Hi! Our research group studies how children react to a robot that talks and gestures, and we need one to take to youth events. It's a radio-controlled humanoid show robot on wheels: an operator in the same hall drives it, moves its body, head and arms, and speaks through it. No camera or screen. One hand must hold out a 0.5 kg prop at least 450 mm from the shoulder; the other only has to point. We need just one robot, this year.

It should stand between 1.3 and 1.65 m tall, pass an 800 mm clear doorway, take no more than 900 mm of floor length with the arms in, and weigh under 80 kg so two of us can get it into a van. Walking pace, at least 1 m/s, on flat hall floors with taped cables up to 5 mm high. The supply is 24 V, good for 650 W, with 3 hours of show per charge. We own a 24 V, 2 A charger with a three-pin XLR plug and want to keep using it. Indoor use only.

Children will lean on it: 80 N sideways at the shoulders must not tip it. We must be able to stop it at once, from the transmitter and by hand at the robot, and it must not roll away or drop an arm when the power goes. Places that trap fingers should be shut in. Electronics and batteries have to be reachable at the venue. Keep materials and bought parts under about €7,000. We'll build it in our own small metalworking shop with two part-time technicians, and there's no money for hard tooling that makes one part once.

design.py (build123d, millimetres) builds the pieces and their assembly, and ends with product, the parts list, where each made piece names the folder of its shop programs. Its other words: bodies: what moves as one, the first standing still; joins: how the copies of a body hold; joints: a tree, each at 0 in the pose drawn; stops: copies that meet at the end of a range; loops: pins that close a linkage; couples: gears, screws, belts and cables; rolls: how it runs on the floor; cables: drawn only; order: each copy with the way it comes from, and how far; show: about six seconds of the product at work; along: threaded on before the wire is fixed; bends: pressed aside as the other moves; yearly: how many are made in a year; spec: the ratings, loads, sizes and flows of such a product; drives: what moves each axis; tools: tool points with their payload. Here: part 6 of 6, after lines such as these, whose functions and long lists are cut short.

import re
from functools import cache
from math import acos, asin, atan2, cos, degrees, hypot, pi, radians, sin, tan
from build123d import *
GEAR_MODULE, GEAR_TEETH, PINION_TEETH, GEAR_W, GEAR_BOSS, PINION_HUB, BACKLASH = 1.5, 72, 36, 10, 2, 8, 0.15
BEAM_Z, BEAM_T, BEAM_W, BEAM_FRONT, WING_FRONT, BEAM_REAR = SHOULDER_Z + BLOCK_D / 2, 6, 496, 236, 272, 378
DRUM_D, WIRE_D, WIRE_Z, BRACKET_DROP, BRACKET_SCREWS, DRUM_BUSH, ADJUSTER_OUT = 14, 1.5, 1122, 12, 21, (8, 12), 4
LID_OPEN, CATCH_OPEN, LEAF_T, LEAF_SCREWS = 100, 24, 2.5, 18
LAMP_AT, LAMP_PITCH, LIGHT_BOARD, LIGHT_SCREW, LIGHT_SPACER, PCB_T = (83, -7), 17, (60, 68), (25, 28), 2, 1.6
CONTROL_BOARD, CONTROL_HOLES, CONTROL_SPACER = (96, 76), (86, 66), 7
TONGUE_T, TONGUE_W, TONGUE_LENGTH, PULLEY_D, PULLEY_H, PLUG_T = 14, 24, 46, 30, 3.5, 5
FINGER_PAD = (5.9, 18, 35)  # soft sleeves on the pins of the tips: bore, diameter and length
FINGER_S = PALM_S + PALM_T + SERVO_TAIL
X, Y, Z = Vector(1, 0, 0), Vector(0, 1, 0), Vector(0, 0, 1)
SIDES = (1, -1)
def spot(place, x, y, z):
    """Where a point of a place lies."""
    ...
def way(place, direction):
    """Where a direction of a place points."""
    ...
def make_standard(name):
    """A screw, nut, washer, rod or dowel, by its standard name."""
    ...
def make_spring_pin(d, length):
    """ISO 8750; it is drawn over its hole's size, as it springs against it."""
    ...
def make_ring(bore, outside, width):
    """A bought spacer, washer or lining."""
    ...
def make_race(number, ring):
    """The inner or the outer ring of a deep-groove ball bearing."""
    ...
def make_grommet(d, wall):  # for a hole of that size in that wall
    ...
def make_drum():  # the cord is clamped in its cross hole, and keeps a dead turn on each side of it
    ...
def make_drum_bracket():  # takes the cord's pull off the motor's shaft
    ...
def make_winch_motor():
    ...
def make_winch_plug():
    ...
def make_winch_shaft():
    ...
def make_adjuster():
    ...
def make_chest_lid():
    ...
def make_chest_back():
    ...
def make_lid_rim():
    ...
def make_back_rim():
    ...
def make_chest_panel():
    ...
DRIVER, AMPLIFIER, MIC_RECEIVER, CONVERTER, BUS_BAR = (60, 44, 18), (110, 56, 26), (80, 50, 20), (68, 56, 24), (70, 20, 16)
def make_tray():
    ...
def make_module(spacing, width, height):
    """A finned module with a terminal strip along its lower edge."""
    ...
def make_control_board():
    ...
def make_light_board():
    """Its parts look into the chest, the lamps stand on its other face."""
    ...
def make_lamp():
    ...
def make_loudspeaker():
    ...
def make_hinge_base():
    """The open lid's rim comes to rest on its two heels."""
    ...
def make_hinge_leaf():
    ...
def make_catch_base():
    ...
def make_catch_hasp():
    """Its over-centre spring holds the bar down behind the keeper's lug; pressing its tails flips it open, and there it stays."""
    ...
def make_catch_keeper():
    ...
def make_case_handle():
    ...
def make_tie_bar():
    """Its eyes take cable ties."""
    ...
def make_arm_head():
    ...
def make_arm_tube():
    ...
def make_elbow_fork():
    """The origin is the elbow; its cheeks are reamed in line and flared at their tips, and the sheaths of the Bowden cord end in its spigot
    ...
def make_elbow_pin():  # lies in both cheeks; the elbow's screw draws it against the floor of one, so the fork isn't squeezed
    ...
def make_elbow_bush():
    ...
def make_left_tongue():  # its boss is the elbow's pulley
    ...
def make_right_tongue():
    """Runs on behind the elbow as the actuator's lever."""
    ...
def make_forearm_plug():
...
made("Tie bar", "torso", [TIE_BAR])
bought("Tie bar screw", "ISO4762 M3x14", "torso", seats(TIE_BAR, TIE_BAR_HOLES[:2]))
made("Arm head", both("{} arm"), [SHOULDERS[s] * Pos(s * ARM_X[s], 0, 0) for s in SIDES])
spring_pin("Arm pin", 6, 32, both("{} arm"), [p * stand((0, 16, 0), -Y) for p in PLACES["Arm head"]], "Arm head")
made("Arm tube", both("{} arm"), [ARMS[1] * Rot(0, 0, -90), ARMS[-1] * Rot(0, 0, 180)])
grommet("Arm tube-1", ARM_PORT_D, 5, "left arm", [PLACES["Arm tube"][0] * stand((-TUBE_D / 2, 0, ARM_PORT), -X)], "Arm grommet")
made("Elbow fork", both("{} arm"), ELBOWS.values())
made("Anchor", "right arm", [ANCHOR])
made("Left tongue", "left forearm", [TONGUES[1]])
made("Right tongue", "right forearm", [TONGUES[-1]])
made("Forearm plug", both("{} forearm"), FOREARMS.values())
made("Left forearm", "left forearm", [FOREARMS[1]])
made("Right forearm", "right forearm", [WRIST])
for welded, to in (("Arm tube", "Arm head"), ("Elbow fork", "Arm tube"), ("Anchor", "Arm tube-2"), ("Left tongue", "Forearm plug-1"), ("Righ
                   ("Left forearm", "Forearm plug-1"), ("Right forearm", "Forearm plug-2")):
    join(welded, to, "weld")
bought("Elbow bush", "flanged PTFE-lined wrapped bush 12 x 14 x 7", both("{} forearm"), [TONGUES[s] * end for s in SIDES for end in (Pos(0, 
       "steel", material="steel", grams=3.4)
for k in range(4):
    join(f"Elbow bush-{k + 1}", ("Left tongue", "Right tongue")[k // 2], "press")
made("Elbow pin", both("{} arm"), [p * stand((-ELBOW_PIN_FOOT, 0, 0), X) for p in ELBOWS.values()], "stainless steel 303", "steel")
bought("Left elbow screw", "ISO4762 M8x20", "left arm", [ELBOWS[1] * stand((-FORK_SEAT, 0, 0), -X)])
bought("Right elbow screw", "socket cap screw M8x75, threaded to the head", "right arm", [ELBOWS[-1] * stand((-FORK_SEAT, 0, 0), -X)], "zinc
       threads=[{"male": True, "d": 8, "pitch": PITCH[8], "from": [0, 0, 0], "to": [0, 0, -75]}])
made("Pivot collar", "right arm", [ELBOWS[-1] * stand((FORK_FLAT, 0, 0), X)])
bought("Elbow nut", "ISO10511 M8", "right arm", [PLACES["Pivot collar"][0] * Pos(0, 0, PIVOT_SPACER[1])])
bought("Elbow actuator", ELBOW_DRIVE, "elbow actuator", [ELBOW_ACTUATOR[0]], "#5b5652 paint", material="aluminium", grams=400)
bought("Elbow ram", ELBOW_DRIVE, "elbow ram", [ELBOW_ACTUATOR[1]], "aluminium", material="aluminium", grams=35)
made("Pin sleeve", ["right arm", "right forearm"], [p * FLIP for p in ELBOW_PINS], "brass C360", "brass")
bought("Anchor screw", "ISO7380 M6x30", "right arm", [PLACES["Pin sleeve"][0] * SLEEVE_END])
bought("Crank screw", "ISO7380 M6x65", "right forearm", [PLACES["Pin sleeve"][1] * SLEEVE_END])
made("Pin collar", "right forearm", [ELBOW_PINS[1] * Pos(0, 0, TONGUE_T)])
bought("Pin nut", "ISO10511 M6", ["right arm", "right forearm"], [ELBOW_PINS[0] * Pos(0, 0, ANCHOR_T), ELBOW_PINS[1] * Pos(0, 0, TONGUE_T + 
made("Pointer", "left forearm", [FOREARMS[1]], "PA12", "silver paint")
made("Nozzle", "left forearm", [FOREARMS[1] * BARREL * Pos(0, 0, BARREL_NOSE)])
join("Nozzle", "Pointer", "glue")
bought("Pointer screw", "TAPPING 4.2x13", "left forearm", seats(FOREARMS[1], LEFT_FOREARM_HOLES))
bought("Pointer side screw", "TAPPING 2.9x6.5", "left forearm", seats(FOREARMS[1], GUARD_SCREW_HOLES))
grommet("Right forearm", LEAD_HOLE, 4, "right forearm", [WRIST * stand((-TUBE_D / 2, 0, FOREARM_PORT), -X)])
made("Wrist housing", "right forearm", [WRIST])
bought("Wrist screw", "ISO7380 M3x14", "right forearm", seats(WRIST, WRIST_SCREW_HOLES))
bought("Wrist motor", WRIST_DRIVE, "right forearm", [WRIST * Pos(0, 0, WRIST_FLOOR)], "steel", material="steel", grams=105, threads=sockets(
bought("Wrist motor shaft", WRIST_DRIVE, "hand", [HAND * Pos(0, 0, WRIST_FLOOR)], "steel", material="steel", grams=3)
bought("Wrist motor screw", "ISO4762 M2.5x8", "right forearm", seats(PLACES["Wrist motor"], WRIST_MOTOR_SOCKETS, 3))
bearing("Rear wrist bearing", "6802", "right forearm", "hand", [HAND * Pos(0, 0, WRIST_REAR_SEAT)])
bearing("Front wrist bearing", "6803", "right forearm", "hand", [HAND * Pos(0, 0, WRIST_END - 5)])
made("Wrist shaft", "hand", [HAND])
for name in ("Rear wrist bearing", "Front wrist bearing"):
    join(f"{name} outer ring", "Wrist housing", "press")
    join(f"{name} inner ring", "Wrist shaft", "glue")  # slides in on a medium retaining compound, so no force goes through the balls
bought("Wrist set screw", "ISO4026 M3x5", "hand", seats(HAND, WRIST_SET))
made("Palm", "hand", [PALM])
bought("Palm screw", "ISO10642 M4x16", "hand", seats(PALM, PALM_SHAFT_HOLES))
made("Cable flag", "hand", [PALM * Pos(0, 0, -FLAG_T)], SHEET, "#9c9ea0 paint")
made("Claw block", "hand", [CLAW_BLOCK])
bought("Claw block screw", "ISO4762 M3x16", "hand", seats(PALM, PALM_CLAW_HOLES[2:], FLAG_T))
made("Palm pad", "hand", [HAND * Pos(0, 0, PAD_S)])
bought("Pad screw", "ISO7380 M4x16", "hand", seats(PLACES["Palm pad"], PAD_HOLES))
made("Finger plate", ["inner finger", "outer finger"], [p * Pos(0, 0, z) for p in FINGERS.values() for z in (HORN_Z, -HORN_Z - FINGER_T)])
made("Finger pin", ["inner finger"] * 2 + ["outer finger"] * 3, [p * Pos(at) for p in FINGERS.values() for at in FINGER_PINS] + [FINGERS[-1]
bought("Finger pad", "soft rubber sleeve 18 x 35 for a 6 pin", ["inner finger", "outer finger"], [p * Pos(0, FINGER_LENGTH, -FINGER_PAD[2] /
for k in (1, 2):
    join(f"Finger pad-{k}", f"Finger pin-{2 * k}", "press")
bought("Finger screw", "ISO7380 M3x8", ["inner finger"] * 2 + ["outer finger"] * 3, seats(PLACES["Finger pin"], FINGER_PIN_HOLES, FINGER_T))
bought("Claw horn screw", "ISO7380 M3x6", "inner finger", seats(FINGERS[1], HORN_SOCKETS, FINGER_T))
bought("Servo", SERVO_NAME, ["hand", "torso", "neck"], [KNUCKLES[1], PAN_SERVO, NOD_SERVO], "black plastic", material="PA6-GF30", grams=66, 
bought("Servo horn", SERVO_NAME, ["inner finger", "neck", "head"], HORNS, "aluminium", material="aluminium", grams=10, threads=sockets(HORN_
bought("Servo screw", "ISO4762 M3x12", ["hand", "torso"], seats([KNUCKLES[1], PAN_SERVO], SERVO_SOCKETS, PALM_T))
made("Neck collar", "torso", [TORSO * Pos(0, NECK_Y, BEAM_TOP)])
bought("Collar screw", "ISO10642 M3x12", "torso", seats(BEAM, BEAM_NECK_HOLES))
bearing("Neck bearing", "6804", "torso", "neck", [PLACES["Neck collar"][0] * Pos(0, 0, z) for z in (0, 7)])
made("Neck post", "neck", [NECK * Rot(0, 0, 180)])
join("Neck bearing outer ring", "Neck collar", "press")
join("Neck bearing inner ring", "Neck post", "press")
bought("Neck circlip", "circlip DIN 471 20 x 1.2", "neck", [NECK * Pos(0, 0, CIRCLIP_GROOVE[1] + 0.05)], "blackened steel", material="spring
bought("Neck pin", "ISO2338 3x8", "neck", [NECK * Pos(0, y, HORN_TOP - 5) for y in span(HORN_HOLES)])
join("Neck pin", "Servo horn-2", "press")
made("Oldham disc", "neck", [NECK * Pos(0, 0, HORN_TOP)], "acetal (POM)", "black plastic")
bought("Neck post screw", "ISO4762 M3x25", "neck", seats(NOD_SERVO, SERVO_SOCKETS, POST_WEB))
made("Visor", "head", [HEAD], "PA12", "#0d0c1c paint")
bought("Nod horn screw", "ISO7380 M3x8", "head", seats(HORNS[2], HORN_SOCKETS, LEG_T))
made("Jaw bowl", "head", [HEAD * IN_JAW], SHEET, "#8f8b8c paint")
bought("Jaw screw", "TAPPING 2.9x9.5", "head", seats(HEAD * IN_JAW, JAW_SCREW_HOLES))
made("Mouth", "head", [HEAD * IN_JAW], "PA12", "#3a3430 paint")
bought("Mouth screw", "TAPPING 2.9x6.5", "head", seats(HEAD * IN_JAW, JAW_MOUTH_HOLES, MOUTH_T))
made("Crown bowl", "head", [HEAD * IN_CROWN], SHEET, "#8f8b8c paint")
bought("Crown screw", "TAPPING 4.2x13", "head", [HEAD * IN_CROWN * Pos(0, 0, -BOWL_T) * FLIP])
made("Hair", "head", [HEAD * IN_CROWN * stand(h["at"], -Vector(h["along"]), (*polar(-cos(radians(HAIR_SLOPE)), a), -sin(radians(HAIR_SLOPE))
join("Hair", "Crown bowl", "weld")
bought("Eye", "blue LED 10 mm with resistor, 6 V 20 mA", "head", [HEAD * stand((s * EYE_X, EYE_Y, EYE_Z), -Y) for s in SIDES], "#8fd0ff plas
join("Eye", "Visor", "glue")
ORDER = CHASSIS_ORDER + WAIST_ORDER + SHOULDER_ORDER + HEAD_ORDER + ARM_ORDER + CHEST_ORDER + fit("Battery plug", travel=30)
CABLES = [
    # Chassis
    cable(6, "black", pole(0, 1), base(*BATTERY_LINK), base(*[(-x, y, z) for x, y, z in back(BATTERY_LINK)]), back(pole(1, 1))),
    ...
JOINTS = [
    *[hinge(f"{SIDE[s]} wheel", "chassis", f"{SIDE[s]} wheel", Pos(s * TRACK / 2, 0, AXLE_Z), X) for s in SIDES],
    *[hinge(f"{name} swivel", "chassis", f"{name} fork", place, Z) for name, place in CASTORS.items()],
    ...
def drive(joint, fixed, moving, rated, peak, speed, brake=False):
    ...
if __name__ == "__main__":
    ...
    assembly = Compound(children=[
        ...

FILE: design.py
        PLACES["Web clip screw"][0] * make_standard(PIECES["Web clip screw"]["bought"]),  # Web clip screw-1
        PLACES["Winch motor"][0] * make_winch_motor(),  # Winch motor-1
        PLACES["Winch shaft"][0] * make_winch_shaft(),  # Winch shaft-1
        *[place * make_standard(PIECES["Winch screw"]["bought"]) for place in PLACES["Winch screw"]],  # Winch screw
        PLACES["Winch plug"][0] * make_winch_plug(),  # Winch plug-1
        PLACES["Drum"][0] * make_drum(),  # Drum-1
        PLACES["Drum set screw"][0] * make_standard(PIECES["Drum set screw"]["bought"]),  # Drum set screw-1
        PLACES["Wire clamp screw"][0] * make_standard("ISO4026 M4x16"),  # Wire clamp screw-1
        PLACES["Drum bracket"][0] * make_drum_bracket(),  # Drum bracket-1
        PLACES["Drum bush"][0] * make_ring(DRUM_BUSH[0], DRUM_BUSH[1] + 0.05, BEAM_T),  # Drum bush-1
        *[place * make_standard(PIECES["Bracket screw"]["bought"]) for place in PLACES["Bracket screw"]],  # Bracket screw
        *[place * make_adjuster() for place in PLACES["Adjuster"]],  # Adjuster
        *[place * make_standard(PIECES["Adjuster nut"]["bought"]) for place in PLACES["Adjuster nut"]],  # Adjuster nut
        PLACES["Chest back"][0] * make_chest_back(),  # Chest back-1
        PLACES["Chest lid"][0] * make_chest_lid(),  # Chest lid-1
        PLACES["Back rim"][0] * make_back_rim(),  # Back rim-1
        PLACES["Lid rim"][0] * make_lid_rim(),  # Lid rim-1
        PLACES["Chest panel"][0] * make_chest_panel(),  # Chest panel-1
        PLACES["Tray"][0] * make_tray(),  # Tray-1
        *[place * make_standard(PIECES["Chest screw"]["bought"]) for place in PLACES["Chest screw"]],  # Chest screw
        *[place * make_grommet(*GROMMETS["Large chest grommet"]) for place in PLACES["Large chest grommet"]],  # Large chest grommet
        *[place * make_grommet(*GROMMETS["Small chest grommet"]) for place in PLACES["Small chest grommet"]],  # Small chest grommet
        *[place * make_module(*DRIVER) for place in PLACES["Joint driver"]],  # Joint driver
        PLACES["Amplifier"][0] * make_module(*AMPLIFIER),  # Amplifier-1
        PLACES["Mic receiver"][0] * make_module(*MIC_RECEIVER),  # Mic receiver-1
        PLACES["Converter"][0] * make_module(*CONVERTER),  # Converter-1
        PLACES["Bus bar"][0] * make_module(*BUS_BAR),  # Bus bar-1

        *[place * make_standard(PIECES["Module screw"]["bought"]) for place in PLACES["Module screw"]],  # Module screw
        PLACES["Control board"][0] * make_control_board(),  # Control board-1
        *[place * make_ring(3.2, 6, CONTROL_SPACER) for place in PLACES["Board spacer"]],  # Board spacer
        *[place * make_standard(PIECES["Board screw"]["bought"]) for place in PLACES["Board screw"]],  # Board screw
        *[place * make_loudspeaker() for place in PLACES["Loudspeaker"]],  # Loudspeaker
        *[place * make_standard(PIECES["Speaker screw"]["bought"]) for place in PLACES["Speaker screw"]],  # Speaker screw
        *[place * make_standard(PIECES["Speaker nut"]["bought"]) for place in PLACES["Speaker nut"]],  # Speaker nut
        PLACES["Panel screw"][0] * make_standard(PIECES["Panel screw"]["bought"]),  # Panel screw-1
        PLACES["Panel nut"][0] * make_standard(PIECES["Panel nut"]["bought"]),  # Panel nut-1
        PLACES["Light board"][0] * make_light_board(),  # Light board-1
        *[place * make_lamp() for place in PLACES["White lamp"]],  # White lamp
        *[place * make_lamp() for place in PLACES["Blue lamp"]],  # Blue lamp
        *[place * make_lamp() for place in PLACES["Green lamp"]],  # Green lamp
        PLACES["Red lamp"][0] * make_lamp(),  # Red lamp-1
        *[place * make_ring(3.2, 6, LIGHT_SPACER) for place in PLACES["Light spacer"]],  # Light spacer
        *[place * make_standard(PIECES["Light screw"]["bought"]) for place in PLACES["Light screw"]],  # Light screw
        *[place * make_standard(PIECES["Light nut"]["bought"]) for place in PLACES["Light nut"]],  # Light nut
        *[place * make_hinge_base() for place in PLACES["Hinge base"]],  # Hinge base
        *[place * make_hinge_leaf() for place in PLACES["Hinge leaf"]],  # Hinge leaf
        *[place * make_catch_base() for place in PLACES["Catch base"]],  # Catch base
        *[place * make_catch_hasp() for place in PLACES["Catch hasp"]],  # Catch hasp
        *[place * make_catch_keeper() for place in PLACES["Catch keeper"]],  # Catch keeper
        PLACES["Case handle"][0] * make_case_handle(),  # Case handle-1
        *[place * make_standard(PIECES["Lid rim screw"]["bought"]) for place in PLACES["Lid rim screw"]],  # Lid rim screw
        *[place * make_standard(PIECES["Back rim screw"]["bought"]) for place in PLACES["Back rim screw"]],  # Back rim screw
        PLACES["Tie bar"][0] * make_tie_bar(),  # Tie bar-1
        *[place * make_standard(PIECES["Tie bar screw"]["bought"]) for place in PLACES["Tie bar screw"]],  # Tie bar screw
        *[place * make_arm_head() for place in PLACES["Arm head"]],  # Arm head
        *[place * make_spring_pin(*SPRING_PINS["Arm pin"]) for place in PLACES["Arm pin"]],  # Arm pin
        *[place * make_arm_tube() for place in PLACES["Arm tube"]],  # Arm tube
        PLACES["Arm grommet"][0] * make_grommet(*GROMMETS["Arm grommet"]),  # Arm grommet-1
        *[place * make_elbow_fork() for place in PLACES["Elbow fork"]],  # Elbow fork
        PLACES["Anchor"][0] * make_anchor(),  # Anchor-1
        PLACES["Left tongue"][0] * make_left_tongue(),  # Left tongue-1
        PLACES["Right tongue"][0] * make_right_tongue(),  # Right tongue-1
        *[place * make_forearm_plug() for place in PLACES["Forearm plug"]],  # Forearm plug
        PLACES["Left forearm"][0] * make_left_forearm(),  # Left forearm-1
        PLACES["Right forearm"][0] * make_right_forearm(),  # Right forearm-1
        *[place * make_elbow_bush() for place in PLACES["Elbow bush"]],  # Elbow bush
        *[place * make_elbow_pin() for place in PLACES["Elbow pin"]],  # Elbow pin
        PLACES["Left elbow screw"][0] * make_standard(PIECES["Left elbow screw"]["bought"]),  # Left elbow screw-1
        PLACES["Right elbow screw"][0] * make_standard("ISO4762 M8x75"),  # Right elbow screw-1
        PLACES["Pivot collar"][0] * make_pivot_collar(),  # Pivot collar-1
        PLACES["Elbow nut"][0] * make_standard(PIECES["Elbow nut"]["bought"]),  # Elbow nut-1
        PLACES["Elbow actuator"][0] * make_elbow_actuator(),  # Elbow actuator-1
        PLACES["Elbow ram"][0] * make_elbow_ram(),  # Elbow ram-1
        *[place * make_pin_sleeve() for place in PLACES["Pin sleeve"]],  # Pin sleeve
        PLACES["Anchor screw"][0] * make_standard(PIECES["Anchor screw"]["bought"]),  # Anchor screw-1
        PLACES["Crank screw"][0] * make_standard(PIECES["Crank screw"]["bought"]),  # Crank screw-1
        PLACES["Pin collar"][0] * make_pin_collar(),  # Pin collar-1
        *[place * make_standard(PIECES["Pin nut"]["bought"]) for place in PLACES["Pin nut"]],  # Pin nut
        PLACES["Pointer"][0] * make_pointer(),  # Pointer-1
        PLACES["Nozzle"][0] * make_nozzle(),  # Nozzle-1
        *[place * make_standard(PIECES["Pointer screw"]["bought"]) for place in PLACES["Pointer screw"]],  # Pointer screw
        *[place * make_standard(PIECES["Pointer side screw"]["bought"]) for place in PLACES["Pointer side screw"]],  # Pointer side screw
        PLACES["Right forearm grommet"][0] * make_grommet(*GROMMETS["Right forearm grommet"]),  # Right forearm grommet-1
        PLACES["Wrist housing"][0] * make_wrist_housing(),  # Wrist housing-1
        *[place * make_standard(PIECES["Wrist screw"]["bought"]) for place in PLACES["Wrist screw"]],  # Wrist screw
        PLACES["Wrist motor"][0] * make_wrist_motor(),  # Wrist motor-1
        PLACES["Wrist motor shaft"][0] * make_wrist_motor_shaft(),  # Wrist motor shaft-1
        *[place * make_standard(PIECES["Wrist motor screw"]["bought"]) for place in PLACES["Wrist motor screw"]],  # Wrist motor screw
        PLACES["Rear wrist bearing outer ring"][0] * make_race("6802", "outer"),  # Rear wrist bearing outer ring-1
        PLACES["Rear wrist bearing inner ring"][0] * make_race("6802", "inner"),  # Rear wrist bearing inner ring-1
        PLACES["Front wrist bearing outer ring"][0] * make_race("6803", "outer"),  # Front wrist bearing outer ring-1
        PLACES["Front wrist bearing inner ring"][0] * make_race("6803", "inner"),  # Front wrist bearing inner ring-1
        PLACES["Wrist shaft"][0] * make_wrist_shaft(),  # Wrist shaft-1
        PLACES["Wrist set screw"][0] * make_standard(PIECES["Wrist set screw"]["bought"]),  # Wrist set screw-1
        PLACES["Palm"][0] * make_palm(),  # Palm-1
        *[place * make_standard(PIECES["Palm screw"]["bought"]) for place in PLACES["Palm screw"]],  # Palm screw
        PLACES["Cable flag"][0] * make_cable_flag(),  # Cable flag-1
        PLACES["Claw block"][0] * make_claw_block(),  # Claw block-1
        *[place * make_standard(PIECES["Claw block screw"]["bought"]) for place in PLACES["Claw block screw"]],  # Claw block screw
        PLACES["Palm pad"][0] * make_palm_pad(),  # Palm pad-1
        PLACES["Pad screw"][0] * make_standard(PIECES["Pad screw"]["bought"]),  # Pad screw-1
        *[place * make_finger_plate() for place in PLACES["Finger plate"]],  # Finger plate
        *[place * make_finger_pin() for place in PLACES["Finger pin"]],  # Finger pin
        *[place * make_ring(*FINGER_PAD) for place in PLACES["Finger pad"]],  # Finger pad
        *[place * make_standard(PIECES["Finger screw"]["bought"]) for place in PLACES["Finger screw"]],  # Finger screw
        *[place * make_standard(PIECES["Claw horn screw"]["bought"]) for place in PLACES["Claw horn screw"]],  # Claw horn screw
        *[place * make_servo() for place in PLACES["Servo"]],  # Servo
        *[place * make_servo_horn() for place in PLACES["Servo horn"]],  # Servo horn
        *[place * make_standard(PIECES["Servo screw"]["bought"]) for place in PLACES["Servo screw"]],  # Servo screw
        PLACES["Neck collar"][0] * make_neck_collar(),  # Neck collar-1
        *[place * make_standard(PIECES["Collar screw"]["bought"]) for place in PLACES["Collar screw"]],  # Collar screw
        *[place * make_race("6804", "outer") for place in PLACES["Neck bearing outer ring"]],  # Neck bearing outer ring
        *[place * make_race("6804", "inner") for place in PLACES["Neck bearing inner ring"]],  # Neck bearing inner ring
        PLACES["Neck post"][0] * make_neck_post(),  # Neck post-1
        PLACES["Neck circlip"][0] * make_neck_circlip(),  # Neck circlip-1
        *[place * make_standard(PIECES["Neck pin"]["bought"]) for place in PLACES["Neck pin"]],  # Neck pin
        PLACES["Oldham disc"][0] * make_oldham_disc(),  # Oldham disc-1
        *[place * make_standard(PIECES["Neck post screw"]["bought"]) for place in PLACES["Neck post screw"]],  # Neck post screw
        PLACES["Visor"][0] * make_visor(),  # Visor-1
        *[place * make_standard(PIECES["Nod horn screw"]["bought"]) for place in PLACES["Nod horn screw"]],  # Nod horn screw
        PLACES["Jaw bowl"][0] * make_jaw_bowl(),  # Jaw bowl-1
        *[place * make_standard(PIECES["Jaw screw"]["bought"]) for place in PLACES["Jaw screw"]],  # Jaw screw
        PLACES["Mouth"][0] * make_mouth(),  # Mouth-1
        *[place * make_standard(PIECES["Mouth screw"]["bought"]) for place in PLACES["Mouth screw"]],  # Mouth screw
        PLACES["Crown bowl"][0] * make_crown_bowl(),  # Crown bowl-1
        PLACES["Crown screw"][0] * make_standard(PIECES["Crown screw"]["bought"]),  # Crown screw-1
        *[place * make_hair() for place in PLACES["Hair"]],  # Hair
        *[place * make_eye() for place in PLACES["Eye"]],  # Eye
    ])

product = {
    "name": "Radio-controlled humanoid show robot",
    "yearly": 1,
    "pieces": PIECES,
    "bodies": BODIES,
    "joins": JOINS,
    "joints": JOINTS,
    "stops": [{"joint": "chest lid", "at": 0, "between": ["Lid rim-1", "Back rim-1"]}, {"joint": "chest lid", "at": LID_OPEN, "between": ["Lid rim-1", "Hinge base-1"]}],
    "loops": [
        *[{"between": [f"{SIDE[s]} ram", f"{SIDE[s]} arm"], "at": ACTUATORS[s][1].position, "axis": way(TORSO, X)} for s in SIDES],
        {"between": ["elbow ram", "right forearm"], "at": ELBOW_ACTUATOR[1].position, "axis": way(ARMS[-1], X)},
    ],
    "couples": [
        {"follows": "lean motor", "drive": "waist lean", "between": ["Small sprocket-1", "Large sprocket-1"], "belt": "Chain-1"},
        {"follows": "turn pinion", "drive": "torso turn", "ratio": -GEAR_TEETH / PINION_TEETH, "between": ["Turn pinion-1", "Turn gear-1"]},
        {"follows": "winch", "drive": "left elbow", "ratio": -(PULLEY_D + WIRE_D) / (DRUM_D + WIRE_D), "cable": True},  # the cord's turns on the drum aren't drawn
        {"follows": "outer finger", "drive": "claw", "ratio": 1, "between": ["Finger plate-4", "Finger plate-1"]},
    ],
    "bends": [*[[lever, "Lean stop pin-1"] for lever in each("Switch lever")], *[list(pair) for pair in zip(each("Brake switch lever"), each("Brake lever"))]],
    "drives": [
        *[drive(f"{SIDE[s]} wheel", f"Gearbox-{k}", f"Gearbox shaft-{k}", 22, 35, 342, True) for k, s in enumerate(SIDES, 1)],
        drive("waist lean", "Wiper gearbox-1", "Wiper shaft-1", 17, 70, 15),  # the worm holds a lean without current; the motor works over its rating only for the second that a move takes
        drive("torso turn", "Turn motor-1", "Turn motor shaft-1", 11, 18, 30),
        drive("neck turn", "Servo-2", "Servo horn-2", 2, 3, 90),
        drive("head nod", "Servo-3", "Servo horn-3", 2, 3, 60),
        *[drive(f"{SIDE[s]} shoulder", f"Shoulder actuator-{k}", f"Shoulder ram-{k}", 14, 20, 30) for k, s in enumerate(SIDES, 1)],
        drive("left elbow", "Winch motor-1", "Winch shaft-1", 5, 7, 45),
        drive("right elbow", "Elbow actuator-1", "Elbow ram-1", 6, 8, 45),
        drive("wrist", "Wrist motor-1", "Wrist motor shaft-1", 1, 1.5, 60),
        drive("claw", "Servo-1", "Servo horn-1", 2, 3, 60),
    ],
    "tools": [{"on": "Palm pad-1", "at": spot(HAND, 20, 0, FINGER_S + 70), "payload_kg": 0.5}],
    "rolls": {"along": [0, -1, 0], "wheels": [["left wheel", "Tyre-1"], ["right wheel", "Tyre-2"], *[[f"{name} roll", f"Castor wheel-{k}"] for k, name in enumerate(CASTORS, 1)]]},
    "cables": CABLES,
    "order": ORDER,
    "show": [
        {"move": {"roll": 350}, "seconds": 1.5},
        {"light": True, "move": {"torso turn": 25, "neck turn": 35, "head nod": -20, "left shoulder": 65, "left elbow": -70, "claw": -30}, "seconds": 1.5},
        {"move": {"torso turn": -25, "neck turn": -45, "waist lean": -8, "right shoulder": 40, "right elbow": -65, "wrist": 75, "claw": 0}, "seconds": 1.7},
        {"move": {"claw": -30, "waist lean": 8, "wrist": 0}, "seconds": 1.2},
        {"move": {j: 0 for j in ("torso turn", "neck turn", "head nod", "waist lean", "left shoulder", "left elbow", "right shoulder", "right elbow", "claw")}, "seconds": 1.5},
    ],
    "spec": {"grams": 61500, "size": [None, None, 1470], "volts": 24, "watts": 650, "run_hours": 3},
}
